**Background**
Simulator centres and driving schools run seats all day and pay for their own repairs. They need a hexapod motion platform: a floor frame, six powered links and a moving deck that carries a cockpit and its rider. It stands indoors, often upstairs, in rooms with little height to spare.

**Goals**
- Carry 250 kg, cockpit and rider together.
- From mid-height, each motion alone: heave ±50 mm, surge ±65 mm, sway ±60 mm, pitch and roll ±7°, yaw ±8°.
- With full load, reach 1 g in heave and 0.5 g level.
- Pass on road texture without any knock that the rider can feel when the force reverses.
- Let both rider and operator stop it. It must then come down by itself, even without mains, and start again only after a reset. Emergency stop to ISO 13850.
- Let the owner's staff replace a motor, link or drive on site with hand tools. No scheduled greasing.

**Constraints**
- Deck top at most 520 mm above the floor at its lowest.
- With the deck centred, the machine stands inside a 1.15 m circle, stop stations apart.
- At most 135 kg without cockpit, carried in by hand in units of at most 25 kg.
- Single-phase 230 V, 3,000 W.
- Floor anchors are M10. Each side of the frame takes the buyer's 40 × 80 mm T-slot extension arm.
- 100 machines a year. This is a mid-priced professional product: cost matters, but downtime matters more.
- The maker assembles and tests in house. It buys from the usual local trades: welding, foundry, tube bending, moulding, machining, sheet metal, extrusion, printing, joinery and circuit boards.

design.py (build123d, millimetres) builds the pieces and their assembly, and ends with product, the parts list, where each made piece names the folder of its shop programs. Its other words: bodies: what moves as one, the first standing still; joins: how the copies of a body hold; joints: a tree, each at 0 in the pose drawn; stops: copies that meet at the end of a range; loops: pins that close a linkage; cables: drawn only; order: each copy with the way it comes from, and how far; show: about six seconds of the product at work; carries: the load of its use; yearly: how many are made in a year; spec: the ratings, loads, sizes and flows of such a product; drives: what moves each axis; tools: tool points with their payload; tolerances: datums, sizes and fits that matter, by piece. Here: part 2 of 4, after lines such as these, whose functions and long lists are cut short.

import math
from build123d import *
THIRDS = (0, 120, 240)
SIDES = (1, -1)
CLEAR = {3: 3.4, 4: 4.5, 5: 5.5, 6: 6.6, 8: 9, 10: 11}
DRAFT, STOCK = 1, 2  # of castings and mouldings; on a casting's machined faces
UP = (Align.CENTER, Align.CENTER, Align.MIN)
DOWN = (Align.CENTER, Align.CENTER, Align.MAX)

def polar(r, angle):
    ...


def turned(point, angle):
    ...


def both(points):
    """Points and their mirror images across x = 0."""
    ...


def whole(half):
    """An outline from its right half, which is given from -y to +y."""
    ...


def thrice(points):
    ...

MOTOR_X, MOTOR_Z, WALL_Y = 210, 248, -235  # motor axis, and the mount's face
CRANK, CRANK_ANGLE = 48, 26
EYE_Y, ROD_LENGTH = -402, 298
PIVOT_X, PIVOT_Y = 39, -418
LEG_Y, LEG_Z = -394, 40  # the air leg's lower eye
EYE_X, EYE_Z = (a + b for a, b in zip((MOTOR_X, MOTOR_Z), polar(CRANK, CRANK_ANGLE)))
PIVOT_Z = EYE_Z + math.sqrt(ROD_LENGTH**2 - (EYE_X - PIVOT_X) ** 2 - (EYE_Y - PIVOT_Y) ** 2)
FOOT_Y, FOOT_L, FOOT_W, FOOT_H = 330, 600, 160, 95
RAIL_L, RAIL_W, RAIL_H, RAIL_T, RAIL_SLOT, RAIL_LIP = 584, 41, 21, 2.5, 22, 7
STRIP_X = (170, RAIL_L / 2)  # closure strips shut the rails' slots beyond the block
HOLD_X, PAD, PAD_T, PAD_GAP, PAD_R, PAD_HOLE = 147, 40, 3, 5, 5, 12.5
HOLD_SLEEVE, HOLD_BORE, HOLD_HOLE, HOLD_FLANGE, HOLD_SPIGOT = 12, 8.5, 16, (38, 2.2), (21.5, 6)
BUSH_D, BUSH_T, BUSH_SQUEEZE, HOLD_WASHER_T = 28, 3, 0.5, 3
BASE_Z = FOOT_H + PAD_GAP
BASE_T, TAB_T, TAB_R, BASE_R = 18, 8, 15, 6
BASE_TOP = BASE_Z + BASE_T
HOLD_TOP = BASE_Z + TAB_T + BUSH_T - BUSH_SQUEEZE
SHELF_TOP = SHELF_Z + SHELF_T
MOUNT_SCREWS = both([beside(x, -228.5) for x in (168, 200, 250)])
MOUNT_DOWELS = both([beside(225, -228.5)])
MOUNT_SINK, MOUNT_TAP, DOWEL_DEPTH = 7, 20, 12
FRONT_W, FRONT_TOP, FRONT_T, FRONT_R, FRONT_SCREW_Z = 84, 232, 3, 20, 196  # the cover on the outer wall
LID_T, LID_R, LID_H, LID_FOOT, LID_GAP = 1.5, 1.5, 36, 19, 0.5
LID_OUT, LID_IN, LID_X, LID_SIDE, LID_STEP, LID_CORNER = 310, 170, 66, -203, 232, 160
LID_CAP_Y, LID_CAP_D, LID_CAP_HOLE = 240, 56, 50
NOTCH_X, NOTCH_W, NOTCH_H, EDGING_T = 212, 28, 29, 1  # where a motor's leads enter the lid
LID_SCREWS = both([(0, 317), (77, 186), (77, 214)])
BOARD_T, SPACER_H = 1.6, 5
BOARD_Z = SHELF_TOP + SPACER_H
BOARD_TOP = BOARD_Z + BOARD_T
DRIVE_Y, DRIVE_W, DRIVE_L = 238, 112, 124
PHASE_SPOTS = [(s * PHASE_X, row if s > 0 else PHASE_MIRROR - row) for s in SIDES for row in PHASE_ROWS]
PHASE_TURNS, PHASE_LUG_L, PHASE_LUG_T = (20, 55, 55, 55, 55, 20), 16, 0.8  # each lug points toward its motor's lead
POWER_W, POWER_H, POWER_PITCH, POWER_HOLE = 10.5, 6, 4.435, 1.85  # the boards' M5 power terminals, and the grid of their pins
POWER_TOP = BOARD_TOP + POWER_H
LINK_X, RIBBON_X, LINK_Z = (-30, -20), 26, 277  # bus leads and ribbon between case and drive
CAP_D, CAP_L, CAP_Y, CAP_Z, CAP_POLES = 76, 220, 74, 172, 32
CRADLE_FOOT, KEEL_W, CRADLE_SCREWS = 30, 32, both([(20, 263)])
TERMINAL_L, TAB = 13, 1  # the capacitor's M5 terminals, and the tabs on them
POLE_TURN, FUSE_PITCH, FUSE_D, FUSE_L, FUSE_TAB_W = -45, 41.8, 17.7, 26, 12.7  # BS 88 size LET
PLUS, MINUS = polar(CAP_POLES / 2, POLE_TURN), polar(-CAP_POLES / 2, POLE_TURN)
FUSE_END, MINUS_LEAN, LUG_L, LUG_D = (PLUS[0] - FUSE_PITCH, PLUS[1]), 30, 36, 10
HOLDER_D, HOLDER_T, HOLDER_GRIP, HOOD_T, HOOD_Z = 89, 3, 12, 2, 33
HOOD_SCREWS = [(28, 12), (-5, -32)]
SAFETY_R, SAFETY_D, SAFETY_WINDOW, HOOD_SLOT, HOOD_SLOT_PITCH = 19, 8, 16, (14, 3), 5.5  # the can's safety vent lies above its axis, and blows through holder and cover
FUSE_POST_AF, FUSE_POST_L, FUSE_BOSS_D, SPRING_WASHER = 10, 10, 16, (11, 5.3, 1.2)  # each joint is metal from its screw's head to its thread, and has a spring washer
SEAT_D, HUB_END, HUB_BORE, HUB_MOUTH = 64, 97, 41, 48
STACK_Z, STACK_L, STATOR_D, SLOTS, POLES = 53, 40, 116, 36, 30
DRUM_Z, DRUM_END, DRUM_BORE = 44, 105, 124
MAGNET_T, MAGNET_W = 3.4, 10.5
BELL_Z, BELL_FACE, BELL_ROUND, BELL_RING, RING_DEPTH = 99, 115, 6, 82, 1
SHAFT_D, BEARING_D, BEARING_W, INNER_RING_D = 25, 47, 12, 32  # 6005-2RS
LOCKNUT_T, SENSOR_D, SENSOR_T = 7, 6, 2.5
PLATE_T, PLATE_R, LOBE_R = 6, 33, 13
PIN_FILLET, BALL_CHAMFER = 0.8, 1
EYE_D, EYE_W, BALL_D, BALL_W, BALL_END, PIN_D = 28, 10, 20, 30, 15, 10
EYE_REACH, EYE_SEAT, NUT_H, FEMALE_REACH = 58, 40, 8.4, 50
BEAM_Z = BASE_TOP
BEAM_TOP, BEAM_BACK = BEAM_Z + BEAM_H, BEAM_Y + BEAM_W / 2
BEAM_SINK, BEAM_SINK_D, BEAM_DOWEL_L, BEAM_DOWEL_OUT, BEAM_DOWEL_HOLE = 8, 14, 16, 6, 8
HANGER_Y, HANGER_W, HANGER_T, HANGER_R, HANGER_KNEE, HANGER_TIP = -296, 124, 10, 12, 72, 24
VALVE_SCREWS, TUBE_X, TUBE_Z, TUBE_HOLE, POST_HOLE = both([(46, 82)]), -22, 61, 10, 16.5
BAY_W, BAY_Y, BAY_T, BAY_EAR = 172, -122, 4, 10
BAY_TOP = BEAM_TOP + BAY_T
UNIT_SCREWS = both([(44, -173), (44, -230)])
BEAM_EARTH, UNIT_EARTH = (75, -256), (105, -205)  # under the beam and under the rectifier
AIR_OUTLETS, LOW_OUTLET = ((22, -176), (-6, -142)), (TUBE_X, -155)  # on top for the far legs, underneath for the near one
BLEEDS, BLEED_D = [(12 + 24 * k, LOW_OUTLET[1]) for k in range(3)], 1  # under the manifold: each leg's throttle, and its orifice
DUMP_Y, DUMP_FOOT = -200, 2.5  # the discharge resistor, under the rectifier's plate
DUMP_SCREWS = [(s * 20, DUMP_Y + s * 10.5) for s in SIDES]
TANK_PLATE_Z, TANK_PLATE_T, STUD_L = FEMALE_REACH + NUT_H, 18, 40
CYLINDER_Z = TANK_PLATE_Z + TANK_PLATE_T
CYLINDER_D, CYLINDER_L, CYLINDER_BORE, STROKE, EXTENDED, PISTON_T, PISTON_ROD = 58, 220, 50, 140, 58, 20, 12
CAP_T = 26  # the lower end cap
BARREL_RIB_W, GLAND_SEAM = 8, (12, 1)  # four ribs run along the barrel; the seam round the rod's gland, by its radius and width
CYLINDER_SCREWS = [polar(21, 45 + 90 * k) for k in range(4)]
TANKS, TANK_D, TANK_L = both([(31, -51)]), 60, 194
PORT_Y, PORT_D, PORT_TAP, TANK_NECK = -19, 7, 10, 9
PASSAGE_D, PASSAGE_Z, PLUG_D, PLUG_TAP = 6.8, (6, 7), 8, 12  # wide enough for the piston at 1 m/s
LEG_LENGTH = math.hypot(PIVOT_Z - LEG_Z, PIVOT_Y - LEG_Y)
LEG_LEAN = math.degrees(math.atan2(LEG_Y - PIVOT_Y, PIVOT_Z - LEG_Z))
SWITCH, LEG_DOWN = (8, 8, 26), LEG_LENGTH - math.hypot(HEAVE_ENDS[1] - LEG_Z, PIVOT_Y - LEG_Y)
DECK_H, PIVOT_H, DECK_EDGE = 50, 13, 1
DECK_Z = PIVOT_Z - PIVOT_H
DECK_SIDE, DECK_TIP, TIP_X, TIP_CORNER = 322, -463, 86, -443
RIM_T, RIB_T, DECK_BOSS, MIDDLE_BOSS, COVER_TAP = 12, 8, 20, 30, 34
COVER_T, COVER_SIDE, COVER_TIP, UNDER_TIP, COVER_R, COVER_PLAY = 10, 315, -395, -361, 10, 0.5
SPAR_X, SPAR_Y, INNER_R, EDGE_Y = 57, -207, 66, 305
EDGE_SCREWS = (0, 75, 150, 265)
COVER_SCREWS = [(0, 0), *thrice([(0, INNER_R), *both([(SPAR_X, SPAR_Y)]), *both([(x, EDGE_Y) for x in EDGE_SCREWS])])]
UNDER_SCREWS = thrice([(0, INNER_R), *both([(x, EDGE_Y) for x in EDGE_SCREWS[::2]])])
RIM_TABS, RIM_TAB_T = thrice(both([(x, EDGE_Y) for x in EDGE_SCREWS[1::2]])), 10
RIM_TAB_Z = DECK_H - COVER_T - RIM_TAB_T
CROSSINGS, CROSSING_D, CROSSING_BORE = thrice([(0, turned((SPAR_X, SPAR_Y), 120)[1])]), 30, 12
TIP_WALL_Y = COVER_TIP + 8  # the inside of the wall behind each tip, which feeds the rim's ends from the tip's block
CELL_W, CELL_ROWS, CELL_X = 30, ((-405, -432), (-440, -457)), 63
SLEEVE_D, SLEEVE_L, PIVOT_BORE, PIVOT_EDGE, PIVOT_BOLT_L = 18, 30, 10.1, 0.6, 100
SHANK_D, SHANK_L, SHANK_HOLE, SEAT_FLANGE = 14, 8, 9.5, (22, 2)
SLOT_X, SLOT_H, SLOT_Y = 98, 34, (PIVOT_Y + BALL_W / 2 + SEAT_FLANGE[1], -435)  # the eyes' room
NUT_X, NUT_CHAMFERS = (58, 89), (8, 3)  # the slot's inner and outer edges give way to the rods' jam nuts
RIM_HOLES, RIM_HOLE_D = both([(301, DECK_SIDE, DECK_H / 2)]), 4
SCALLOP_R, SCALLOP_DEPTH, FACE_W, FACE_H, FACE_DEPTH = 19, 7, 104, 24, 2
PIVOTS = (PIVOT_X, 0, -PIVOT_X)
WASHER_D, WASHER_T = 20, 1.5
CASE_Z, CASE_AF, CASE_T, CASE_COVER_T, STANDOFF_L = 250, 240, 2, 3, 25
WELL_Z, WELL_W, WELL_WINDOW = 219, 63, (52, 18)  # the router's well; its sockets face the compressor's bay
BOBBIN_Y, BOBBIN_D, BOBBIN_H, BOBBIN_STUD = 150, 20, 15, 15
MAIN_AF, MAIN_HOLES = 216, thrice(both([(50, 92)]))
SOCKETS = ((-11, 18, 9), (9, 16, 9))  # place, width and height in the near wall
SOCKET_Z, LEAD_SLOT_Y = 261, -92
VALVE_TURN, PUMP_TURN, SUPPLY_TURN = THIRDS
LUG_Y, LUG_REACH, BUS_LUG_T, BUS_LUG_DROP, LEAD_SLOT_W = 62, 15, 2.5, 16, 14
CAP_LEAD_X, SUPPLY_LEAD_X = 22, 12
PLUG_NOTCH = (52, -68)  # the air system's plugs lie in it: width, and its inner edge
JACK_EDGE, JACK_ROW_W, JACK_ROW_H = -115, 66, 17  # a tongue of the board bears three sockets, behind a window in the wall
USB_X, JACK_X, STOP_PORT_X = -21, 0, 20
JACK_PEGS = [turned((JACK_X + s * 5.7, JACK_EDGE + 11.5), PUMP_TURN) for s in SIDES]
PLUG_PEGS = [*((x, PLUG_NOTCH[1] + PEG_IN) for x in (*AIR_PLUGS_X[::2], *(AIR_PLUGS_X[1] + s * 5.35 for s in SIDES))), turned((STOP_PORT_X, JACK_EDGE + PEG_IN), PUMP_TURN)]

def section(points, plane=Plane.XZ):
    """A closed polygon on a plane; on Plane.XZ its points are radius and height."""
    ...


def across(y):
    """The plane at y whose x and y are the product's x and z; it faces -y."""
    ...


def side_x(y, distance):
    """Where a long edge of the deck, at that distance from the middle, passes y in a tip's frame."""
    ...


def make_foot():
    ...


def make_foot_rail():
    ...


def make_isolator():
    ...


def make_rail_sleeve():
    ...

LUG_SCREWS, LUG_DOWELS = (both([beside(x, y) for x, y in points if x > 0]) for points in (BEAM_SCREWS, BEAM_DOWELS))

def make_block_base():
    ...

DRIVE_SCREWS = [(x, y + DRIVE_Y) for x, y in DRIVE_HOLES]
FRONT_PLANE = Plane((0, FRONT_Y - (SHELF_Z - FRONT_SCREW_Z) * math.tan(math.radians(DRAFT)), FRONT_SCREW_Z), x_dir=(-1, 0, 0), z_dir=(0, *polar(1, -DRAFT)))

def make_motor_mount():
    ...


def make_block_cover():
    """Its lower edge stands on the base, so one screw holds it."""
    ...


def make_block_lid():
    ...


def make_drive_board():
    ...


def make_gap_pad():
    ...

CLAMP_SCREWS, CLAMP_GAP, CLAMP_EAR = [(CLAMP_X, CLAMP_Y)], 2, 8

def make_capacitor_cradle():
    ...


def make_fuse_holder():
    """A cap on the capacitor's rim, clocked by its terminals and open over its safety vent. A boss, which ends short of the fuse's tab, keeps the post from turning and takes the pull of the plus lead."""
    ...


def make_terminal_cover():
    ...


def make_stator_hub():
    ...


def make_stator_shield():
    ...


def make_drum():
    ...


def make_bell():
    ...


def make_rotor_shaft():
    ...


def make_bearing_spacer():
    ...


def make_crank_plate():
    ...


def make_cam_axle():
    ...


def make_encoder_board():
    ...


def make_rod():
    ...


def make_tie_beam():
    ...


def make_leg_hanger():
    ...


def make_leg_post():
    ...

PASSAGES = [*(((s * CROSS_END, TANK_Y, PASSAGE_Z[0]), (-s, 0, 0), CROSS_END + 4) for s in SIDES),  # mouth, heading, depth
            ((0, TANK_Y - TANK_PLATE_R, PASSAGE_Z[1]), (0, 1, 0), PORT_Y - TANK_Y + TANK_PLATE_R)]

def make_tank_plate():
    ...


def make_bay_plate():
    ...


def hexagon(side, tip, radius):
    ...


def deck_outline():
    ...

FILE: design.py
def deck_bays(without=()):
    """The windows between the ribs; the ribs join the bosses of the cover screws. Under the rim's tabs they run without those bosses."""
    spar, inner, side = (SPAR_X, SPAR_Y), turned((0, INNER_R), 240), DECK_SIDE - RIM_T
    edge = lambda x: turned((x, EDGE_Y), 240)
    ribs = [((SPAR_X, COVER_TIP), spar), (spar, inner), (spar, (0, SPAR_Y)), (inner, (0, inner[1])), (inner, (0, 0)), (inner, edge(0)), (spar, edge(EDGE_SCREWS[2])),
            (spar, turned((-SPAR_X, SPAR_Y), 120))]
    x = side_x(TIP_WALL_Y, side)
    with BuildSketch() as bays:
        Polygon(*thrice([(-x, TIP_WALL_Y), (x, TIP_WALL_Y)]), align=None)
        for a, b in ribs:
            for p, q in zip(thrice([a, (-a[0], a[1])]), thrice([b, (-b[0], b[1])])):
                SlotCenterPoint(((p[0] + q[0]) / 2, (p[1] + q[1]) / 2), q, RIB_T, mode=Mode.SUBTRACT)
        with Locations(*CROSSINGS):
            Circle(CROSSING_D / 2, mode=Mode.SUBTRACT)
            Circle(CROSSING_BORE / 2)
        with Locations(*[point for point in COVER_SCREWS if point not in without]):
            Circle(DECK_BOSS / 2, mode=Mode.SUBTRACT)
        Circle(MIDDLE_BOSS / 2, mode=Mode.SUBTRACT)
        with PolarLocations(-COVER_TIP, 3, -90):
            Rectangle(2 * (UNDER_TIP - COVER_TIP), 2 * SPAR_X, mode=Mode.SUBTRACT)
    with BuildSketch() as rounded:
        for bay in bays.faces():
            add(Face(bay.outer_wire().offset_2d(-4).offset_2d(4)))
    return rounded.sketch


def tip_cells():
    """The open cells of one tip."""
    (a, b), (c, d), side = *CELL_ROWS, DECK_SIDE - 7
    with BuildSketch() as cells:
        with Locations(*[(x, (a + b) / 2) for x in PIVOTS]):
            Rectangle(CELL_W, a - b)
        for s in SIDES:
            for points in ([(CELL_X, a), (CELL_X, b), (side_x(b, side), b), (side_x(a, side), a)], [(CELL_X, c), (CELL_X, d), (TIP_X - 2, d), (side_x(c, side) + 1, c)]):
                Polygon(*[(s * x, y) for x, y in points[::s]], align=None)
        fillet(cells.vertices(), 3)
    return cells.sketch


def eye_slot():
    with BuildSketch() as slot:
        with Locations((0, sum(SLOT_Y) / 2)):
            RectangleRounded(2 * SLOT_X, SLOT_Y[0] - SLOT_Y[1], 6.5)
    return slot.sketch


def nut_paths():
    """For each chamfer of one tip's slot: its middle line, 1 inside the slot, and how deep its V reaches there."""
    return [([(s * x, y - side) for x in NUT_X], size + 1) for y, side, size in zip(SLOT_Y, SIDES, NUT_CHAMFERS) for s in SIDES]


def nut_chamfers():
    with BuildPart() as cuts:
        for (a, b), depth in nut_paths():
            with BuildSketch():
                SlotCenterPoint(((a[0] + b[0]) / 2, a[1]), b, 2 * depth)
            extrude(amount=depth - 0.5, taper=45)
    return cuts.part


def scallops():
    """The three troughs over one tip's bolts."""
    with BuildPart() as troughs:
        with BuildSketch(across(CELL_ROWS[1][0])):
            with Locations(*[(x, DECK_H + SCALLOP_R - SCALLOP_DEPTH) for x in PIVOTS]):
                Circle(SCALLOP_R)
        extrude(amount=40)
    return troughs.part


def face_recess():
    """The sunken field round one tip's bolts."""
    with BuildPart() as recess:
        with BuildSketch(Plane.XY.offset(FACE_H)):
            with Locations((0, DECK_TIP)):
                Rectangle(FACE_W, 2 * FACE_DEPTH)
        extrude(amount=-FACE_H - STOCK, taper=-DRAFT)
    return recess.part


PIVOT_TAP = UNDER_TIP - SLOT_Y[0]  # right through the tip's block
TOOLING_HOLES, TOOLING_D, TOOLING_WEB = thrice(both([(19.5, -384)])), 13, (6, 34)  # hold the casting on the router's table


def make_deck_skeleton():
    seat = COVER_SIDE + COVER_PLAY
    cells, slot, hollows = tip_cells(), eye_slot(), (scallops(), face_recess(), nut_chamfers())
    with BuildPart() as deck:
        extrude(deck_outline(), DECK_H)
        chamfer(deck.edges().filter_by(Plane.XY), DECK_EDGE)
        extrude(deck_bays(), DECK_H, dir=(0, 0, 1), mode=Mode.SUBTRACT)
        extrude(deck_bays(without=RIM_TABS), RIM_TAB_Z, dir=(0, 0, 1), mode=Mode.SUBTRACT)
        extrude(Pos(0, 0, DECK_H - COVER_T) * hexagon(seat, COVER_TIP - COVER_PLAY, COVER_R + COVER_PLAY), COVER_T, mode=Mode.SUBTRACT)
        extrude(hexagon(seat, UNDER_TIP - COVER_PLAY, COVER_R + COVER_PLAY), COVER_T, mode=Mode.SUBTRACT)
        for a in THIRDS:
            tip = Rot(0, 0, a)
            extrude(tip * cells, DECK_H, dir=(0, 0, 1), mode=Mode.SUBTRACT)
            extrude(tip * slot, SLOT_H, mode=Mode.SUBTRACT)
            add([tip * hollow for hollow in hollows], mode=Mode.SUBTRACT)
            with Locations(*[tip * Pos(point) * Rot(90, 0, 0) for point in RIM_HOLES]):
                Cylinder(RIM_HOLE_D / 2, RIM_T, align=UP, mode=Mode.SUBTRACT)
            with Locations(*[tip * Pos(x, SLOT_Y[0], PIVOT_H) * Rot(90, 0, 0) for x in PIVOTS]):
                Cylinder(5, PIVOT_TAP, align=DOWN, mode=Mode.SUBTRACT)
                Cylinder(SHANK_D / 2, SHANK_HOLE, align=DOWN, mode=Mode.SUBTRACT)
                Cylinder(SLEEVE_D / 2, SLOT_Y[0] - DECK_TIP, align=UP, mode=Mode.SUBTRACT)
                with Locations((0, 0, -SHANK_HOLE)):
                    Cone(0, SHANK_D / 2, 0.3 * SHANK_D, align=DOWN, mode=Mode.SUBTRACT)
        with Locations((0, 0, DECK_H - COVER_T)), Locations(*COVER_SCREWS):
            Cylinder(3, COVER_TAP, align=DOWN, mode=Mode.SUBTRACT)
        with Locations(*TOOLING_HOLES):
            Cylinder(CLEAR[6] / 2, DECK_H, align=UP, mode=Mode.SUBTRACT)
            for z, flip in zip(TOOLING_WEB, (180, 0)):
                with Locations(Pos(0, 0, z) * Rot(flip, 0, 0)):
                    Cylinder(TOOLING_D / 2, DECK_H, align=UP, mode=Mode.SUBTRACT)
                    Cone(0, TOOLING_D / 2, 0.3 * TOOLING_D, align=DOWN, mode=Mode.SUBTRACT)
    return deck.part


def cover(tip, screws):
    with BuildPart() as panel:
        extrude(hexagon(COVER_SIDE, tip, COVER_R), COVER_T)
        with Locations(*screws):
            Cylinder(CLEAR[6] / 2, COVER_T, align=UP, mode=Mode.SUBTRACT)
    return panel.part


def make_deck_cover():
    return cover(COVER_TIP, COVER_SCREWS)


def make_under_cover():
    return cover(UNDER_TIP, UNDER_SCREWS)


def ring(outside, bore, height):
    with BuildPart() as part:
        Cylinder(outside / 2, height, align=UP)
        Cylinder(bore / 2, height, align=UP, mode=Mode.SUBTRACT)
    return part.part


SLEEVE_FIT, SHANK_FIT = SLEEVE_D - 0.04, SHANK_D + 0.03  # the sleeve slides in its reamed hole, the seat is pressed into its own


def make_pivot_sleeve():
    with BuildPart() as sleeve:
        Cylinder(SLEEVE_FIT / 2, SLEEVE_L, align=UP)
        Hole(PIVOT_BORE / 2)
        chamfer(sleeve.edges().filter_by(GeomType.CIRCLE), PIVOT_EDGE)
    return sleeve.part


def pivot_seat_profile():
    """From the ball's face, at 0, to the flange's rim; and from the shank's end to the flange."""
    (flange, t), r, e = SEAT_FLANGE, SHANK_FIT / 2, PIVOT_EDGE
    return [(flange / 2 - e, 0), (flange / 2, -e)], [(r - 0.4, -t - SHANK_L), (r, 1 - t - SHANK_L), (r, -t), (flange / 2, -t)]


def make_pivot_seat():
    face, shank = pivot_seat_profile()
    with BuildPart() as seat:
        revolve(section([(0, shank[0][1]), *shank, *face[::-1], (0, 0)]))
        CounterSinkHole(PIVOT_BORE / 2, PIVOT_BORE / 2 + PIVOT_EDGE, counter_sink_angle=90)
    return seat.part


# ---------------------------------------------------------------- central case

CASE_TOP, EAR_Z, EAR_T = BOARD_TOP + STANDOFF_L, SHELF_TOP + BOBBIN_H, 4
BOSS_D, INSERT_D, INSERT_HOLE = 8, 4, 8
LINK_NOTCH_W = 22  # the XT60 and ribbon plugs slide through the wall; the sills lie level with the board's underside
ROUTER, ROUTER_PORT_Z = (58, 58, 25), WELL_Z + CASE_T + 12
ROUTER_PORTS = ((-18, 9, 3.4), (JACK_X, 12, 8.4), (17, 12, 8.4))  # USB-C, and RJ45 for the board and for the computer: place, width, height
RADAR, RADAR_TURNS, RADAR_Y = (35, 7, 14), (PUMP_TURN, SUPPLY_TURN), CASE_T + 2 - CASE_AF / 2
LEAD_SLOTS = [*((a, LUG_Y) for a in THIRDS), (VALVE_TURN, LEAD_SLOT_Y), (SUPPLY_TURN, LEAD_SLOT_Y)]  # in the floor: frame, and place
LEAD_SLOT_L = 66


def flats(across_flats, radius):
    with BuildSketch() as outline:
        RegularPolygon(across_flats / 2, 6, major_radius=False)
        fillet(outline.vertices(), radius)
    return outline.sketch


def make_central_case():
    t, wall, floor = CASE_T, CASE_AF / 2, CASE_Z + CASE_T
    with BuildPart() as case:
        extrude(Pos(0, 0, CASE_Z) * flats(CASE_AF, 8), CASE_TOP - CASE_Z)
        with BuildSketch(Plane.XY.offset(WELL_Z)):
            RectangleRounded(WELL_W, WELL_W, t + 1.5, rotation=PUMP_TURN)
        extrude(amount=CASE_Z - WELL_Z)
        extrude(Pos(0, 0, floor) * flats(CASE_AF - 2 * t, 8 - t), CASE_TOP - floor, mode=Mode.SUBTRACT)
        with BuildSketch(Plane.XY.offset(WELL_Z + t)):
            RectangleRounded(WELL_W - 2 * t, WELL_W - 2 * t, 1.5, rotation=PUMP_TURN)
        extrude(amount=CASE_Z - WELL_Z, mode=Mode.SUBTRACT)
        with Locations((0, 0, BOARD_Z)), Locations(*MAIN_HOLES):
            Cone(BOSS_D / 2 + 2, BOSS_D / 2, BOARD_Z - floor, align=DOWN)
            Cylinder(INSERT_D / 2, INSERT_HOLE, align=DOWN, mode=Mode.SUBTRACT)
        for a in THIRDS:
            with Locations(Pos(0, 0, EAR_Z) * Rot(0, 0, a)):
                with Locations((0, wall - 1)):
                    Box(26, BOBBIN_Y + 13 - wall, EAR_T, align=(Align.CENTER, Align.MIN, Align.MIN))
                with Locations(*both([(11.5, wall + 9)])):
                    Box(3, 20, EAR_T + 10, align=UP)
                with Locations((0, wall - 1.5, CASE_Z - EAR_Z)):
                    Box(26, 3, CASE_TOP - CASE_Z, align=UP)
                with Locations((sum(LINK_X) / 2, wall, BOARD_Z - EAR_Z), (RIBBON_X, wall, BOARD_Z - EAR_Z)):
                    Box(LINK_NOTCH_W, 4 * t, CASE_TOP - BOARD_Z, align=UP, mode=Mode.SUBTRACT)
                with Locations((0, BOBBIN_Y)):
                    Cylinder(CLEAR[6] / 2, EAR_T, align=UP, mode=Mode.SUBTRACT)
        with BuildSketch(Plane.XY.offset(CASE_Z)):
            with Locations(*[Rot(0, 0, a) * Pos(0, y) for a, y in LEAD_SLOTS]):
                SlotOverall(LEAD_SLOT_L, LEAD_SLOT_W)
        extrude(amount=t, mode=Mode.SUBTRACT)
        for x, width, height in SOCKETS:
            with Locations((x, -wall, SOCKET_Z)):
                Box(width - 1.6, 4 * t, height - 1.6, mode=Mode.SUBTRACT)
        with Locations(Rot(0, 0, PUMP_TURN)):
            with Locations((0, -wall, BOARD_Z)):
                Box(JACK_ROW_W, 4 * t, JACK_ROW_H, align=UP, mode=Mode.SUBTRACT)
            with Locations((0, -WELL_W / 2, ROUTER_PORT_Z)):
                Box(WELL_WINDOW[0], 4 * t, WELL_WINDOW[1], mode=Mode.SUBTRACT)
    return case.part


def make_case_cover():
    with BuildPart() as lid:
        extrude(flats(CASE_AF, 8), CASE_COVER_T)
        with Locations(*MAIN_HOLES):
            Cylinder(CLEAR[3] / 2, CASE_COVER_T, align=UP, mode=Mode.SUBTRACT)
    return lid.part


GROMMET, GROMMET_T, GROMMET_SLIT = (74, 22), 2, (58, 9)  # its lips let a plug or a lug through and close on the leads


def make_lead_grommet():
    with BuildPart() as grommet:
        with BuildSketch():
            RectangleRounded(*GROMMET, 6)
            SlotOverall(*GROMMET_SLIT, mode=Mode.SUBTRACT)
        extrude(amount=GROMMET_T)
    return grommet.part


BUS_POSTS = [Rot(0, 0, a) * Pos(s * (x + LUG_REACH), y) * Rot(0, 0, 90 - 90 * s) for a, x, y in [*((a, CAP_LEAD_X, LUG_Y) for a in THIRDS), (SUPPLY_TURN, SUPPLY_LEAD_X, LEAD_SLOT_Y)] for s in SIDES]


def make_distribution_board():
    edge, half = MAIN_AF / 2, LEAD_SLOT_W / 2
    with BuildPart() as board:
        with BuildSketch():
            add(flats(MAIN_AF, 20))
            with Locations(Rot(0, 0, PUMP_TURN) * Pos(0, -edge)):
                RectangleRounded(JACK_ROW_W, -2 * (edge + JACK_EDGE), 2)
            with PolarLocations(LUG_Y, 3, 90):
                RectangleRounded(LEAD_SLOT_W, 2 * (CAP_LEAD_X + half - 1), 3, mode=Mode.SUBTRACT)
            for a, (width, y) in ((VALVE_TURN, PLUG_NOTCH), (SUPPLY_TURN, (2 * (SUPPLY_LEAD_X + half - 1), LEAD_SLOT_Y + half))):
                with Locations(Rot(0, 0, a) * Pos(0, -edge)):
                    RectangleRounded(width, 2 * (edge + y), 2, mode=Mode.SUBTRACT)
            with Locations(*BUS_POSTS), GridLocations(POWER_PITCH, POWER_PITCH, 3, 3):
                Circle(POWER_HOLE / 2, mode=Mode.SUBTRACT)
        extrude(amount=BOARD_T)
        for points, d in ((MAIN_HOLES, 3.2), (JACK_PEGS, 3.25), (PLUG_PEGS, 3)):
            with Locations(*points):
                Cylinder(d / 2, BOARD_T, align=UP, mode=Mode.SUBTRACT)
    return board.part


# ---------------------------------------------------------------- bought parts

def make_cap_screw(d, length):
    """ISO 4762."""
    head, key = {3: (5.5, 2.5), 4: (7, 3), 5: (8.5, 4), 6: (10, 5), 8: (13, 6), 10: (16, 8)}[d]
    with BuildPart() as screw:
        revolve(section([(0, -length), (0.4 * d, -length), (d / 2, 0.1 * d - length), (d / 2, 0), (head / 2, 0), (head / 2, 0.9 * d), (head / 2 - 0.1 * d, d), (0, d)]))
        with BuildSketch(Plane.XY.offset(d)):
            RegularPolygon(key / 2, 6, major_radius=False)
        extrude(amount=-0.55 * d, mode=Mode.SUBTRACT)
    return screw.part


def make_button_screw(length):
    """ISO 7380, M6."""
    with BuildPart() as screw:
        revolve(section([(0, -length), (2.4, -length), (3, 0.6 - length), (3, 0), (5.25, 0), (5.25, 0.5), (4.7, 1.4), (3.7, 2.5), (2.4, 3.3), (0, 3.3)]))
        with BuildSketch(Plane.XY.offset(3.3)):
            RegularPolygon(2, 6, major_radius=False)
        extrude(amount=-2, mode=Mode.SUBTRACT)
    return screw.part


def make_tapping_screw():
    """ISO 7049, 2.9 x 9.5."""
    with BuildPart() as screw:
        revolve(section([(0, -9.5), (0.3, -9.5), (1.45, -7.2), (1.45, 0), (2.75, 0), (2.75, 1.4), (1.8, 2.4), (0, 2.4)]))
        with Locations((0, 0, 2.4)), PolarLocations(0, 2, angular_range=180):
            Box(3, 0.7, 1.3, align=DOWN, mode=Mode.SUBTRACT)
    return screw.part


def make_nut(d, flats_across, height, collar=0):
    with BuildPart() as nut:
        with BuildSketch():
            RegularPolygon(flats_across / 2, 6, major_radius=False)
        extrude(amount=height)
        if collar:
            Cylinder(flats_across / 2 - 0.5, height + collar, align=UP)
        Cylinder(d / 2, height + collar, align=UP, mode=Mode.SUBTRACT)
    return nut.part


def make_pin(d, length, align=UP):
    with BuildPart() as pin:
        Cylinder(d / 2, length, align=align)
        chamfer(pin.edges().filter_by(GeomType.CIRCLE), 0.06 * d)
    return pin.part


def make_insert(d, length):
    with BuildPart() as insert:
        Cylinder((d + 1) / 2, length, align=DOWN)
        Cylinder(d / 2, length, align=DOWN, mode=Mode.SUBTRACT)
    return insert.part


def make_standoff():
    """An M3 stud below and an M3 hole above."""
    with BuildPart() as standoff:
        with BuildSketch():
            RegularPolygon(2.75, 6, major_radius=False)
        extrude(amount=STANDOFF_L)
        Cylinder(1.5, 6, align=DOWN)
        with Locations((0, 0, STANDOFF_L)):
            Hole(1.5, 8)
    return standoff.part


def make_channel_nut():
    with BuildPart() as nut:
        Box(20, 35, 8, align=DOWN)
        Hole(4)
    return nut.part


def make_rail_bush():
    """Its flange lies on the tab, its neck lines the tab's hole."""
    r, neck = HOLD_SLEEVE / 2, HOLD_HOLE / 2 - 0.05
    with BuildPart() as bush:
        revolve(section([(r, 1 - TAB_T), (neck, 1 - TAB_T), (neck, 0), (BUSH_D / 2, 0), (BUSH_D / 2, BUSH_T), (r, BUSH_T)]))
    return bush.part


def make_rail_strip():
    """Two barbed legs catch under the rail's lips."""
    leg, catch = RAIL_SLOT / 2 - 0.1, -RAIL_LIP - 0.1
    half = [(leg - 1, 0), (leg - 1, catch - 2), (leg - 0.4, catch - 2), (leg + 0.6, catch - 0.3), (leg + 0.6, catch), (leg, catch), (leg, 0), (RAIL_W / 2 - 1, 0), (RAIL_W / 2 - 1, 0.8)]
    with BuildPart() as strip:
        extrude(section(whole(half), Plane.YZ), (STRIP_X[1] - STRIP_X[0]) / 2, both=True)
    return strip.part


def make_lid_cap():
    """A blanking plug with eight barbed fingers; it uncovers the drive's lamp."""
    r, catch = LID_CAP_HOLE / 2 - 0.15, -LID_T - 0.15
    with BuildPart() as cap:
        revolve(section([(0, 0), (r - 1, 0), (r - 1, -7), (r - 0.4, -7), (r + 0.6, catch - 0.5), (r + 0.6, catch), (r, catch), (r, 0), (LID_CAP_D / 2, 0), (LID_CAP_D / 2 - 1, 1), (0, 1)]))
        with PolarLocations(r, 8):
            Box(5, 8, 8, align=DOWN, mode=Mode.SUBTRACT)
    return cap.part

def make_lid_edging():
    """A rubber channel on the three edges of a notch; it lies about the middle of the sheet."""
    t = EDGING_T
    with BuildPart() as edging:
        with Locations((0, 0, LID_GAP)):
            Box(NOTCH_W + 4 * t, LID_T + 2 * t, NOTCH_H + 2 * t - LID_GAP, align=UP)
        Box(NOTCH_W - 2 * t, 4 * LID_T, NOTCH_H - t, align=UP, mode=Mode.SUBTRACT)
        with BuildSketch(Plane.XZ):
            Rectangle(2 * NOTCH_W, 3 * NOTCH_H)
            Rectangle(NOTCH_W, 2 * NOTCH_H, mode=Mode.SUBTRACT)
        extrude(amount=LID_T / 2, both=True, mode=Mode.SUBTRACT)
    return edging.part


def make_locknut():
    """KM 5, M25 x 1.5; its face bears on the inner ring."""
    with BuildPart() as nut:
        revolve(section([(SHAFT_D / 2, 0), (19, 0), (19, LOCKNUT_T - 2), (15.9, LOCKNUT_T), (SHAFT_D / 2, LOCKNUT_T)]))
        with PolarLocations(19, 4):
            Box(4, 5, LOCKNUT_T, align=UP, mode=Mode.SUBTRACT)
    return nut.part


SLOT_R, SLOT_L, TOOTH_W, SLOT_LINER = 48, 15, 5.5, 0.3  # the teeth are parallel and the slots taper


def stator_slots(inset=0):
    half = 180 / SLOTS
    flank = [(r, r * math.tan(math.radians(half)) - (TOOTH_W / 2 + inset) / math.cos(math.radians(half))) for r in (SLOT_R - SLOT_L / 2 + inset, SLOT_R + SLOT_L / 2 - inset)]
    with BuildSketch() as slots:
        with PolarLocations(0, SLOTS):
            Polygon(*((r, -w) for r, w in flank), *reversed(flank), align=None)
    return slots.sketch


def make_stator():
    slots = stator_slots()
    with BuildPart() as stator:
        with BuildSketch():
            Circle(STATOR_D / 2)
            Circle(SEAT_D / 2, mode=Mode.SUBTRACT)
            add(slots, mode=Mode.SUBTRACT)
            with PolarLocations(STATOR_D / 2 - 1, SLOTS):
                Rectangle(4, 1.8, mode=Mode.SUBTRACT)
        extrude(amount=STACK_L)
    return stator.part


def make_winding():
    a, b = SLOT_R - SLOT_L / 2 - 1, SLOT_R + SLOT_L / 2
    with BuildPart() as winding:
        extrude(stator_slots(SLOT_LINER), STACK_L)
        for z, way in ((0, -1), (STACK_L, 1)):
            revolve(section([(a, z), (b, z), (b, z + 3 * way), (b - 2, z + 5 * way), (a + 2, z + 5 * way), (a, z + 3 * way)]))
    return winding.part


def make_magnets():
    """Thirty bars in their spacing sleeve."""
    r = DRUM_BORE / 2 - 0.03
    with BuildPart() as magnets:
        with BuildSketch():
            Circle(r)
            Circle(r - MAGNET_T, mode=Mode.SUBTRACT)
            with PolarLocations(r - 0.6 - MAGNET_T / 2, POLES):
                Rectangle(MAGNET_T, 2 * math.pi * (r - MAGNET_T) / POLES - MAGNET_W, mode=Mode.SUBTRACT)
        extrude(amount=STACK_L + 2)
    return magnets.part


def make_rod_end(female=False):
    """The housing: its eye lies along y, its shank points to -z."""
    r, w = EYE_D / 2, EYE_W / 2
    with BuildPart() as eye:
        revolve(section([(0, 1 - w), (r - 3.5, 1 - w), (r - 2.5, -w), (r - 1, -w), (r, 1 - w), (r, w - 1), (r - 1, w), (r - 2.5, w), (r - 3.5, w - 1), (0, w - 1)], Plane.XY), Axis.Y)
        if female:
            revolve(section([(0, -12), (4.5, -12), (5, -20), (7.5, -26), (7.5, 8 - FEMALE_REACH), (9.5, 9 - FEMALE_REACH), (9.5, -FEMALE_REACH), (5, -FEMALE_REACH), (5, -30), (0, -30)]))
        else:
            revolve(section([(0, -12), (4.5, -12), (5, -20), (5, 1 - EYE_REACH), (4, -EYE_REACH), (0, -EYE_REACH)]))
        Sphere(BALL_D / 2 + 0.08, mode=Mode.SUBTRACT)
    return eye.part


def make_ball():
    neck, w, bore, c = 6.5, BALL_W / 2, PIN_D / 2, BALL_CHAMFER
    z = math.sqrt((BALL_D / 2) ** 2 - neck**2)
    with BuildPart() as ball:
        with BuildSketch(Plane.XZ):
            with BuildLine():
                ThreePointArc((neck, -z), (BALL_D / 2, 0), (neck, z))
                Polyline((neck, z), (neck, 10), (BALL_END / 2, w), (bore + c, w), (bore, w - c), (bore, c - w), (bore + c, -w), (BALL_END / 2, -w), (neck, -10), (neck, -z))
            make_face()
        revolve()
    return ball.part


INLET_Z, VENT_Z = 13, CYLINDER_L - 13


def make_cylinder():
    r, b, top = CYLINDER_D / 2, CYLINDER_BORE / 2, CAP_T + STROKE + PISTON_T
    with BuildPart() as body:
        revolve(section([(0, 0), (r, 0), (r, CYLINDER_L - 3), (r - 3, CYLINDER_L), (PISTON_ROD / 2 + 0.05, CYLINDER_L),
                         (PISTON_ROD / 2 + 0.05, top), (b, top), (b, CAP_T), (0, CAP_T)]))
        with BuildSketch(Plane.XY.offset(CAP_T)):
            Circle(r + 1)
            Circle(r - 1.5, mode=Mode.SUBTRACT)
            with PolarLocations(r, 4):
                Rectangle(BARREL_RIB_W, BARREL_RIB_W, mode=Mode.SUBTRACT)
        extrude(amount=top - CAP_T, mode=Mode.SUBTRACT)
        with BuildSketch(Plane.XY.offset(CYLINDER_L)):
            Circle(sum(GLAND_SEAM))
            Circle(GLAND_SEAM[0], mode=Mode.SUBTRACT)
        extrude(amount=-1, mode=Mode.SUBTRACT)
        with Locations(*CYLINDER_SCREWS):
            Cylinder(2.5, 14, align=UP, mode=Mode.SUBTRACT)
        for start, d in (((0, PORT_Y), PORT_D), ((0, -PORT_Y, INLET_Z - 2), 5)):
            with Locations(start):
                Cylinder(d / 2, CAP_T + 1, align=UP, mode=Mode.SUBTRACT)
        with Locations((0, 0, CYLINDER_L)), PolarLocations(18, 4, 45):
            CounterBoreHole(2, 3.75, 4, 18)
        with Locations(*both([(16, 0, top)])):
            Cylinder(2, VENT_Z - top + 2, align=UP, mode=Mode.SUBTRACT)
        for z, angle in ((INLET_Z, 90), (VENT_Z, 0), (VENT_Z, 180)):
            with Locations(Plane((*polar(r - 1.5, angle), z), z_dir=(*polar(1, angle), 0))):
                Cylinder(8, 3, align=UP, mode=Mode.SUBTRACT)
                Cylinder(5, 7, align=DOWN, mode=Mode.SUBTRACT)
                Cylinder(2, 12, align=DOWN, mode=Mode.SUBTRACT)
    return body.part


PISTON_Z = CYLINDER_Z + CAP_T + EXTENDED
PISTON_L = LEG_LENGTH - FEMALE_REACH - NUT_H - PISTON_Z  # to the shoulder under its M10 end


def make_piston():
    b, r = CYLINDER_BORE / 2 - 0.05, PISTON_ROD / 2
    with BuildPart() as piston:
        revolve(section([(0, 0), (b, 0), (b, PISTON_T), (r, PISTON_T), (r, PISTON_L), (5, PISTON_L), (5, PISTON_L + 24), (0, PISTON_L + 24)]))
    return piston.part


def make_leg_switch():
    """A reed switch, hollowed to sit on one of the barrel's ribs."""
    (width, depth, height), r = SWITCH, CYLINDER_D / 2
    with BuildPart() as switch:
        with Locations((0, r - 1)):
            Box(width, depth + 1, height, align=(Align.CENTER, Align.MIN, Align.CENTER))
        Cylinder(r, 2 * height, mode=Mode.SUBTRACT)
    return switch.part


def make_tank():
    r, t = TANK_D / 2, TANK_L
    with BuildPart() as tank:
        revolve(section([(3, -TANK_NECK), (5, -TANK_NECK), (5, 0), (r, 0), (r, 7), (r - 1, 8), (r - 1, t - 8), (r, t - 7), (r, t - 1), (r - 1, t), (0, t), (0, t - 6), (r - 3, t - 6), (r - 3, 6), (3, 6)]))
    return tank.part


def make_fitting(length, d, bore):
    """A push-in fitting or a silencer, M10 x 1."""
    with BuildPart() as fitting:
        Cylinder(5, 6, align=DOWN)
        with BuildSketch():
            RegularPolygon(6, 6, major_radius=False)
        extrude(amount=4)
        Cylinder(d / 2, length, align=UP)
        Cylinder(bore / 2, 40, mode=Mode.SUBTRACT)
    return fitting.part


def make_tube_grommet():
    """Four barbed fingers catch behind the hanger."""
    r, back = TUBE_HOLE / 2 - 0.15, -HANGER_T - 0.3
    with BuildPart() as bush:
        revolve(section([(4, back - 3), (r - 0.3, back - 3), (r + 0.8, back - 0.5), (r + 0.8, back), (r, back), (r, 0), (6.5, 0), (6.5, 1.5), (4, 1.5), (3.2, 0.5), (3.2, -1), (4, -2)]))
        with Locations((0, 0, -2)), PolarLocations(r, 4):
            Box(r, 2, HANGER_T + 2, align=DOWN, mode=Mode.SUBTRACT)
    return bush.part


CORD_D, THIN_LEAD_D, CORD_GAP = 9, 5, 4.5  # the mains cord, the stop and network leads, and how far a clamp holds them off the hanger


def make_cord_clamp(d):
    """A tie round the cord, on four barbed fingers that catch behind the hanger."""
    r, back = CLEAR[8] / 2 - 0.15, -HANGER_T - 0.3
    with BuildPart() as clamp:
        revolve(section([(0, 0), (r - 1, 0), (r - 1, back - 3), (r - 0.3, back - 3), (r + 0.8, back - 0.5), (r + 0.8, back), (r, back), (r, 0), (7, 0), (7, 3), (0, 3)]))
        with Locations((0, 0, -2)), PolarLocations(r, 4):
            Box(r, 2, HANGER_T + 2, align=DOWN, mode=Mode.SUBTRACT)
        with BuildSketch(Plane.XZ):
            with Locations((0, CORD_GAP + d / 2)):
                Circle(d / 2 + 2)
                Circle(d / 2, mode=Mode.SUBTRACT)
        extrude(amount=3, both=True)
    return clamp.part


def make_o_ring():
    with BuildPart() as seal:
        Torus(5.75, 0.75)
    return seal.part


def make_capacitor():
    with BuildPart() as can:
        Cylinder(CAP_D / 2, CAP_L, align=UP)
        fillet(can.edges().filter_by(GeomType.CIRCLE), 3)
        with Locations(*both([(CAP_POLES / 2, 0)])):
            Cylinder(6.5, 7, align=DOWN)
            with Locations((0, 0, -7)):
                Cylinder(4.5, TERMINAL_L - 7, align=DOWN)
            with Locations((0, 0, -TERMINAL_L)):
                Cylinder(2.5, 9.5, align=UP, mode=Mode.SUBTRACT)
        with Locations((0, -SAFETY_R)):
            Cylinder(SAFETY_D / 2, 1, align=DOWN)  # the safety vent's plug
    return can.part


def make_lug():
    """A crimped lug; its barrel points to +y."""
    with BuildPart() as lug:
        with BuildSketch():
            with Locations((0, LUG_L / 2 - 8)):
                RectangleRounded(12, LUG_L - 4, 2)
            Circle(2.65, mode=Mode.SUBTRACT)
        extrude(amount=TAB)
        with Locations((0, LUG_L - 10, TAB / 2)):
            Cylinder(LUG_D / 2, 20, rotation=(90, 0, 0))
    return lug.part


def make_fuse():
    with BuildPart() as fuse:
        with Locations((0, 0, FUSE_D / 2 + TAB)):
            Cylinder(FUSE_D / 2, FUSE_L, rotation=(0, 90, 0))
        with Locations(*both([(FUSE_L / 2 + TAB / 2, 0)])):
            Box(TAB, FUSE_TAB_W, FUSE_D / 2, align=UP)
        with Locations(*both([(FUSE_PITCH / 2, 0)])):
            Box(FUSE_PITCH - FUSE_L - TAB, FUSE_TAB_W, TAB, align=UP)
            Hole(CLEAR[5] / 2)
    return fuse.part


def make_bus_lug():
    """A right-angled lug: its palm lies on a terminal, its barrel hangs through the board on the -x side."""
    with BuildPart() as lug:
        with BuildSketch():
            with Locations((-LUG_REACH / 2, 0)):
                SlotCenterToCenter(LUG_REACH, 11)
            Circle(2.65, mode=Mode.SUBTRACT)
        extrude(amount=BUS_LUG_T)
        with Locations((-LUG_REACH, 0)):
            Cylinder(LUG_D / 2, BUS_LUG_DROP, align=DOWN)
    return lug.part


def make_phase_lug():
    """Its barrel points to +x."""
    with BuildPart() as lug:
        with BuildSketch():
            Circle(4.75)
            Rectangle(PHASE_LUG_L - 4, 4, align=(Align.MIN, Align.CENTER))
            Circle(2.65, mode=Mode.SUBTRACT)
        extrude(amount=PHASE_LUG_T)
        with Locations((PHASE_LUG_L - 4, 0, 2.5)):
            Cylinder(2.6, 8, rotation=(0, 90, 0))
    return lug.part


def make_power_terminal():
    with BuildPart() as terminal:
        Box(POWER_W, POWER_W, POWER_H, align=UP)
        with GridLocations(POWER_PITCH, POWER_PITCH, 3, 3):
            Box(1.1, 1.1, BOARD_T + 1.4, align=DOWN)
        Hole(2.5)
    return terminal.part


def make_dump_resistor():
    with BuildPart() as resistor:
        Box(50, 14, 15, align=UP)
        with Locations(*[(x, DUMP_Y - y) for x, y in DUMP_SCREWS]):
            Box(10, 8, DUMP_FOOT, align=UP)
            Hole(1.6)
        with Locations((0, 0, 8)):
            Cylinder(1.5, 70, rotation=(0, 90, 0))
    return resistor.part


def make_bobbin():
    """An M6 stud below and an M6 hole above."""
    with BuildPart() as bobbin:
        Cylinder(BOBBIN_D / 2, BOBBIN_H, align=UP)
        Cylinder(3, BOBBIN_STUD, align=DOWN)
        with Locations((0, 0, BOBBIN_H)):
            Hole(3, 9)
    return bobbin.part


MANIFOLD_Z, VALVE_Z, VALVE_H, SUPPLY_PORT = 96, 68, 28, (BAY_W / 2 - 2, -228, BEAM_TOP - 11)


def make_manifold():
    back = HANGER_Y + HANGER_T
    with BuildPart() as manifold:
        with Locations((0, (BAY_Y + BEAM_BACK) / 2, MANIFOLD_Z)):
            Box(BAY_W - 4, BAY_Y - BEAM_BACK - 4, BEAM_TOP - MANIFOLD_Z, align=UP)
        with Locations((38, -222, VALVE_Z)), GridLocations(18, 0, 10, 1):
            Box(16, 84, VALVE_H - 4, align=UP)
        with Locations((0, -212, VALVE_Z + 12)):
            Box(BAY_W - 4, 56, VALVE_H - 12, align=UP)
        with Locations((38, -232, VALVE_Z + 4)):
            Box(178, 40, 16, align=UP)
        with Locations(*[(x, back + 14, z) for x, z in VALVE_SCREWS]):
            Box(18, 28, 16)
        with Locations(across(back)), Locations(*VALVE_SCREWS):
            Cylinder(4, 16, align=DOWN, mode=Mode.SUBTRACT)
        with Locations((0, 0, BEAM_TOP)):
            with Locations(*UNIT_SCREWS[:2]):
                Hole(3, 14)
            with Locations(*AIR_OUTLETS):
                Hole(5, 8)
        with Locations(Plane(SUPPLY_PORT, z_dir=(1, 0, 0)), *(Plane((*port, MANIFOLD_Z), z_dir=(0, 0, -1)) for port in (LOW_OUTLET, *BLEEDS))):
            Hole(5, 8)
    return manifold.part


UNIT_Y = (UNIT_SCREWS[0][1] + UNIT_SCREWS[2][1]) / 2
COMPRESSOR_HEAD = (-48, UNIT_Y, 104)


def make_compressor():
    with BuildPart() as pump:
        with Locations((0, UNIT_Y)):
            Box(112, 78, 4, align=UP)
            Box(56, 30, 14, align=UP)
            with Locations((12, 0, 36)):
                Cylinder(27, 124, rotation=(0, 90, 0))
        with Locations(COMPRESSOR_HEAD):
            Cylinder(18, 70, align=DOWN)
            Cylinder(22, 12, align=DOWN)
            for k in range(4):
                with Locations((0, 0, -17 - 6 * k)):
                    Cylinder(22, 2, align=DOWN)
        with Locations(*UNIT_SCREWS):
            Cylinder(CLEAR[6] / 2, 4, align=UP, mode=Mode.SUBTRACT)
            with Locations((0, 0, 4)):
                Cylinder(7, 110, align=UP, mode=Mode.SUBTRACT)
    return pump.part


SUPPLY, MAINS_X, MAINS_Z, MAINS_INLET, MAINS_PLUG_L = (280, 105, 41), 100, 24, (29, 21, 18), 42


def make_rectifier():
    front = UNIT_Y - SUPPLY[1] / 2
    with BuildPart() as unit:
        with Locations((0, UNIT_Y)):
            Box(*SUPPLY, align=UP)
        with Locations(*UNIT_SCREWS):
            Cylinder(3, 9, align=UP, mode=Mode.SUBTRACT)
        with Locations(UNIT_EARTH):
            Cylinder(2.5, 9, align=UP, mode=Mode.SUBTRACT)
        with Locations(across(front)):
            with Locations((MAINS_X, MAINS_Z)):
                Box(*MAINS_INLET, align=DOWN, mode=Mode.SUBTRACT)  # IEC 60320 C20 inlet
            with Locations((-MAINS_X, MAINS_Z)):
                Box(12, 20, 3, align=UP)  # mains switch, clear of the air leg
            with Locations((0, 22)), GridLocations(8, 0, 10, 1):
                Box(4, 26, 2, align=DOWN, mode=Mode.SUBTRACT)
    return unit.part


def make_plug(nose, length):
    """Its nose fills a socket below z = 0, and its grip stands above."""
    with BuildPart() as plug:
        Box(*nose, align=DOWN)
        with BuildSketch():
            RectangleRounded(nose[0] + 3, nose[1] + 3, 2)
        extrude(amount=length, taper=4)
    return plug.part


def make_router():
    with BuildPart() as router:
        add(make_module(*ROUTER))
        for x, width, height in ROUTER_PORTS:
            with Locations((x, -ROUTER[1] / 2, ROUTER_PORT_Z - WELL_Z - CASE_T)):
                Box(width, 24, height, mode=Mode.SUBTRACT)
    return router.part


def make_module(width, depth, height):
    with BuildPart() as module:
        Box(width, depth, height, align=UP)
        fillet(module.edges().filter_by(Axis.Z), 1.5)
    return module.part


SOCKET_OUT, SOCKET_IN, SOCKET_DEPTH, STOP_PLUG_L = 8, 9, 6, 6


def make_socket(width, height):
    """A panel socket: its flange lies on z = 0, its body goes through the wall."""
    with BuildPart() as socket:
        Box(width, height, SOCKET_OUT, align=UP)
        Box(width - 2, height - 2, SOCKET_IN, align=DOWN)
        with Locations((0, 0, SOCKET_OUT)):
            Box(width - 4, height - 4, SOCKET_DEPTH, align=DOWN, mode=Mode.SUBTRACT)
    return socket.part


# Two stop stations on 3 m leads, outside the deck's sweep: the operator's, and the rider's, which goes on the seat
STOPS, STOP_W, STOP_L, STOP_H, STOP_PITCH, GLAND_L, GLAND_Z = both([(100, 800)]), 68, 106, 53, 44, 18, 20


def make_stop_box():
    with BuildPart() as box:
        with BuildSketch():
            RectangleRounded(STOP_W, STOP_L, 6)
        extrude(amount=STOP_H)
        with Locations((0, -STOP_PITCH / 2, STOP_H)):
            Cylinder(14, 10, align=UP)  # reset button
        with Locations(across(-STOP_L / 2)), Locations((0, GLAND_Z)):
            Cylinder(9, GLAND_L, align=UP)
    return box.part


def make_stop_button():
    with BuildPart() as button:
        revolve(section([(0, 0), (14, 0), (14, 12), (20, 14), (20, 20), (14, 25), (0, 26)]))
    return button.part


# ---------------------------------------------------------------- places

FRAMES = [Rot(0, 0, a) for a in THIRDS]  # of the tips, and of the blocks
FLIP, OUTWARD = Rot(180, 0, 0), Rot(90, 0, 0)
DRIVES = [(a, s) for a in THIRDS for s in SIDES]
MOTORS = [Rot(0, 0, a) * Pos(s * MOTOR_X, WALL_Y, MOTOR_Z) * OUTWARD for a, s in DRIVES]
ROTORS = [m * Rot(0, 0, 90 + s * (CRANK_ANGLE - 90)) for m, (a, s) in zip(MOTORS, DRIVES)]
AXLES = [r * Pos(CRANK, 0, BELL_FACE + PLATE_T) for r in ROTORS]
POSTS = [f * Pos(0, LEG_Y, LEG_Z) * OUTWARD for f in FRAMES]
LEGS = [f * Pos(0, LEG_Y, LEG_Z) * Rot(LEG_LEAN, 0, 0) for f in FRAMES]
PINS = [f * Pos(x, PIVOT_Y, PIVOT_Z) * OUTWARD for f in FRAMES for x in PIVOTS]
DECK = Pos(0, 0, DECK_Z)


def rod_place(a, s):
    """From the lower eye along the rod; the eyes' axes lie as near the axle's as the rod's slant lets them."""
    low = Vector(s * EYE_X, EYE_Y, EYE_Z)
    along = (Vector(s * PIVOT_X, PIVOT_Y, PIVOT_Z) - low).normalized()
    return Rot(0, 0, a) * Plane(low, x_dir=Vector(0, 1, 0).cross(along), z_dir=along).location


RODS = [rod_place(a, s) for a, s in DRIVES]


def at(places, points, z=0, turn=Location()):
    """A place for each point in each frame."""
    return [place * Pos(x, y, z) * turn for place in places for x, y in points]


HERE, MIDDLE = [Location()], [(0, 0)]
HOLDS = both([(HOLD_X, FOOT_Y)])
VALVE_BAY, PUMP_BAY, SUPPLY_BAY = FRAMES
PLUGS = [Pos(0, 0, TANK_PLATE_Z) * Plane(mouth, z_dir=-Vector(heading)).offset(-1.5).location for mouth, heading, _ in PASSAGES]
PORT_R = CYLINDER_D / 2 - 1.5
EARTHS = at([SUPPLY_BAY], [BEAM_EARTH], BEAM_Z, FLIP) + at([SUPPLY_BAY], [UNIT_EARTH], BAY_TOP, FLIP)
CAP_ENDS = at(FRAMES, [(0, CAP_Y)], CAP_Z, OUTWARD)
CAP_JOINTS = at(CAP_ENDS, [PLUS, MINUS], TERMINAL_L + TAB)
FUSE_JOINTS = at(CAP_ENDS, [FUSE_END], TERMINAL_L + 2 * TAB)
CAP_LUGS = [end * lug for end in CAP_ENDS for lug in (Pos(*FUSE_END, TERMINAL_L + TAB), Pos(*MINUS, TERMINAL_L) * Rot(0, 0, -MINUS_LEAN))]
PHASE_POSTS = [f * Pos(x, DRIVE_Y + y) for f in FRAMES for x, y in PHASE_SPOTS]
PHASE_LUGS = [f * Pos(x, DRIVE_Y + y, POWER_TOP) * Rot(0, 0, turn if x > 0 else 180 - turn) for f in FRAMES for (x, y), turn in zip(PHASE_SPOTS, PHASE_TURNS)]
FRONTS = [f * FRONT_PLANE.location for f in FRAMES]
PANEL = [Pos(x, -CASE_AF / 2, SOCKET_Z) * OUTWARD for x, _, _ in SOCKETS]
MAINS = SUPPLY_BAY * Pos(MAINS_X, UNIT_Y - SUPPLY[1] / 2, BAY_TOP + MAINS_Z) * OUTWARD
CORD_X, CORD_Z = VALVE_SCREWS[0]
LEAD_TIES = ((PUMP_BAY, -1), (PUMP_BAY, 1), (SUPPLY_BAY, -1))  # behind the hangers: the computer's lead, the operator's and the rider's

if __name__ == "__main__":
    foot, foot_rail, isolator, channel_nut = make_foot(), make_foot_rail(), make_isolator(), make_channel_nut()
    block_base, motor_mount, block_lid, drive_board, gap_pad = make_block_base(), make_motor_mount(), make_block_lid(), make_drive_board(), make_gap_pad()
    cradle, capacitor = make_capacitor_cradle(), make_capacitor()
    hub, shield, stator, winding, encoder_board = make_stator_hub(), make_stator_shield(), make_stator(), make_winding(), make_encoder_board()
    drum, magnets, bell, shaft, spacer, locknut = make_drum(), make_magnets(), make_bell(), make_rotor_shaft(), make_bearing_spacer(), make_locknut()
    outer_ring, inner_ring = ring(BEARING_D, INNER_RING_D + 0.4, BEARING_W), ring(INNER_RING_D, SHAFT_D, BEARING_W)
    crank_plate, cam_axle, sensor_magnet = make_crank_plate(), make_cam_axle(), make_pin(SENSOR_D, SENSOR_T)
    rod, rod_end, leg_eye, ball = make_rod(), make_rod_end(), make_rod_end(female=True), make_ball()
    tie_beam, leg_hanger, leg_post, bay_plate = make_tie_beam(), make_leg_hanger(), make_leg_post(), make_bay_plate()
    tank_plate, cylinder, piston, tank, o_ring = make_tank_plate(), make_cylinder(), make_piston(), make_tank(), make_o_ring()
    fitting, silencer, plug, bobbin = make_fitting(16, 11, 6.2), make_fitting(8, 11, 3), make_pin(PLUG_D, 8, DOWN), make_bobbin()
    stud, pressure_plate, sleeve, radar = make_pin(10, STUD_L, DOWN), ring(WASHER_D, 6.4, WASHER_T), make_pivot_sleeve(), make_module(*RADAR)
    standoff, grommet, tube_bush, lug, fuse = make_standoff(), make_lead_grommet(), make_tube_grommet(), make_lug(), make_fuse()
    rail_sleeve, rail_bush, rail_washer, rail_strip = make_rail_sleeve(), make_rail_bush(), ring(BUSH_D, 9, HOLD_WASHER_T), make_rail_strip()
    block_cover, lid_cap, fuse_holder, terminal_cover, tapping_screw = make_block_cover(), make_lid_cap(), make_fuse_holder(), make_terminal_cover(), make_tapping_screw()
    lid_edging, lead_clamp = make_lid_edging(), make_cord_clamp(THIN_LEAD_D)
    terminal, bus_lug, phase_lug, stop_box, stop_button = make_power_terminal(), make_bus_lug(), make_phase_lug(), make_stop_box(), make_stop_button()
    m3x6, m3x8, m3x14, m4x8, m4x12, m4x25 = (make_cap_screw(*size) for size in ((3, 6), (3, 8), (3, 14), (4, 8), (4, 12), (4, 25)))
    m5x6, m5x8, m5x10, m5x12, m5x20, m5x30 = (make_cap_screw(5, length) for length in (6, 8, 10, 12, 20, 30))
    m6x10, m6x12, m6x16, m6x25 = (make_cap_screw(6, length) for length in (10, 12, 16, 25))
    m8x20, m8x25, m8x30, m8x35 = (make_cap_screw(8, length) for length in (20, 25, 30, 35))
    m10x50, pivot_bolt, pivot_seat = make_cap_screw(10, 50), make_cap_screw(10, PIVOT_BOLT_L), make_pivot_seat()
    cover_screw, manifold_screw, dowel, board_spacer = make_button_screw(25), make_button_screw(12), make_pin(6, 20), ring(6, 3.2, SPACER_H)
    jam_nut, axle_nut, post_nut, m6_nut = make_nut(10, 16, NUT_H), make_nut(10, 16, 8.4, 3), make_nut(16, 24, 14.8, 4.8), make_nut(6, 10, 5.2, 1.8)
    m5_washer, m6_washer, m10_washer, beam_dowel = ring(10, 5.3, 1), ring(12, 6.4, 1.6), ring(20, 10.5, 2), make_pin(6, BEAM_DOWEL_L)
    m3_insert, m4_insert, fuse_post, spring_washer = make_insert(3, 6), make_insert(4, 8), make_nut(5, FUSE_POST_AF, FUSE_POST_L), ring(*SPRING_WASHER)
    throttle, leg_switch = make_fitting(8, 11, BLEED_D), make_leg_switch()
    assembly = Compound(children=[
        *[p * foot for p in at(FRAMES, [(0, FOOT_Y)])],  # Foot
        *[p * foot_rail for p in at(FRAMES, [(0, FOOT_Y)], FOOT_H - RAIL_H)],  # Foot rail
        *[p * channel_nut for p in at(FRAMES, HOLDS, FOOT_H - RAIL_LIP)],  # Channel nut
        *[p * rail_strip for p in at(FRAMES, both([(sum(STRIP_X) / 2, FOOT_Y)]), FOOT_H)],  # Rail strip
        *[p * rail_sleeve for p in at(FRAMES, HOLDS, FOOT_H)],  # Rail sleeve
        *[p * isolator for p in at(FRAMES, HOLDS, FOOT_H + HOLD_FLANGE[1])],  # Isolator
        *[p * rail_bush for p in at(FRAMES, HOLDS, BASE_Z + TAB_T)],  # Rail bush
        *[p * rail_washer for p in at(FRAMES, HOLDS, HOLD_TOP)],  # Rail washer
        *[p * m8x35 for p in at(FRAMES, HOLDS, HOLD_TOP + HOLD_WASHER_T)],  # Rail screw
        *[p * block_base for p in at(FRAMES, MIDDLE, BASE_Z)],  # Block base
        *[p * dowel for p in at(FRAMES, MOUNT_DOWELS, BASE_TOP - 12)],  # Dowel
        *[p * beam_dowel for p in at(FRAMES, LUG_DOWELS, BEAM_Z + BEAM_DOWEL_OUT - BEAM_DOWEL_L)],  # Beam dowel
        *[p * motor_mount for p in FRAMES],  # Motor mount
        *[p * m6x25 for p in at(FRAMES, MOUNT_SCREWS, BASE_Z + MOUNT_SINK, FLIP)],  # Mount screw
        *[p * block_cover for p in FRONTS],  # Block cover
        *[p * m6_washer for p in at(FRONTS, MIDDLE, FRONT_T)],  # Block cover washer
        *[p * m6x12 for p in at(FRONTS, MIDDLE, FRONT_T + 1.6)],  # Block cover screw
        *[p * cradle for p in at(FRAMES, MIDDLE, CAP_Z)],  # Capacitor cradle
        *[p * m5_washer for p in at(FRAMES, CRADLE_SCREWS, BASE_TOP + 8)],  # Cradle washer
        *[p * m5x20 for p in at(FRAMES, CRADLE_SCREWS, BASE_TOP + 9)],  # Cradle screw
        *[p * m4_insert for p in at(FRAMES, CLAMP_SCREWS, CAP_Z - 14, FLIP)],  # Clamp insert
        *[p * capacitor for p in at(CAP_ENDS, MIDDLE, 0, Rot(0, 0, POLE_TURN) * FLIP)],  # Capacitor
        *[p * fuse_holder for p in CAP_ENDS],  # Fuse holder
        *[p * fuse_post for p in at(CAP_ENDS, [FUSE_END], TERMINAL_L - FUSE_POST_L)],  # Fuse post
        *[p * fuse for p in at(CAP_ENDS, [(PLUS[0] - FUSE_PITCH / 2, PLUS[1])], TERMINAL_L)],  # Capacitor fuse
        *[p * lug for p in CAP_LUGS],  # Capacitor lug
        *[p * spring_washer for p in CAP_JOINTS + FUSE_JOINTS],  # Terminal washer
        *[p * m5x10 for p in at(CAP_JOINTS, MIDDLE, SPRING_WASHER[2])],  # Terminal screw
        *[p * m5x12 for p in at(FUSE_JOINTS, MIDDLE, SPRING_WASHER[2])],  # Fuse screw
        *[p * terminal_cover for p in CAP_ENDS],  # Terminal cover
        *[p * tapping_screw for p in at(CAP_ENDS, HOOD_SCREWS, HOOD_Z + HOOD_T)],  # Terminal cover screw
        *[p * m4x25 for p in at(FRAMES, CLAMP_SCREWS, CAP_Z + CLAMP_GAP + CLAMP_EAR)],  # Clamp screw
        *[p * gap_pad for p in at(FRAMES, [(0, DRIVE_Y + 20)], SHELF_TOP)],  # Gap pad
        *[p * board_spacer for p in at(FRAMES, DRIVE_SCREWS, SHELF_TOP)],  # Board spacer
        *[p * drive_board for p in at(FRAMES, [(0, DRIVE_Y)], BOARD_Z)],  # Drive board
        *[p * m3x14 for p in at(FRAMES, DRIVE_SCREWS, BOARD_TOP)],  # Drive screw
        *[p * terminal for p in at(PHASE_POSTS + BUS_POSTS, MIDDLE, BOARD_TOP)],  # Power terminal
        *[p * phase_lug for p in PHASE_LUGS],  # Phase lug
        *[p * m5x6 for p in at(PHASE_LUGS, MIDDLE, PHASE_LUG_T)],  # Phase screw
        *[p * block_lid for p in at(FRAMES, MIDDLE, SHELF_TOP)],  # Block lid
        *[p * lid_cap for p in at(FRAMES, [(0, LID_CAP_Y)], SHELF_TOP + LID_H)],  # Lid cap

        *[f * Rot(0, 0, 120 * s) * Pos(s * NOTCH_X, LID_SIDE + LID_T / 2, SHELF_TOP) * lid_edging for f in FRAMES for s in SIDES],  # Lid edging
        *[p * m4x8 for p in at(FRAMES, LID_SCREWS, SHELF_TOP + LID_T)],  # Lid screw
        *[p * hub for p in MOTORS],  # Stator hub
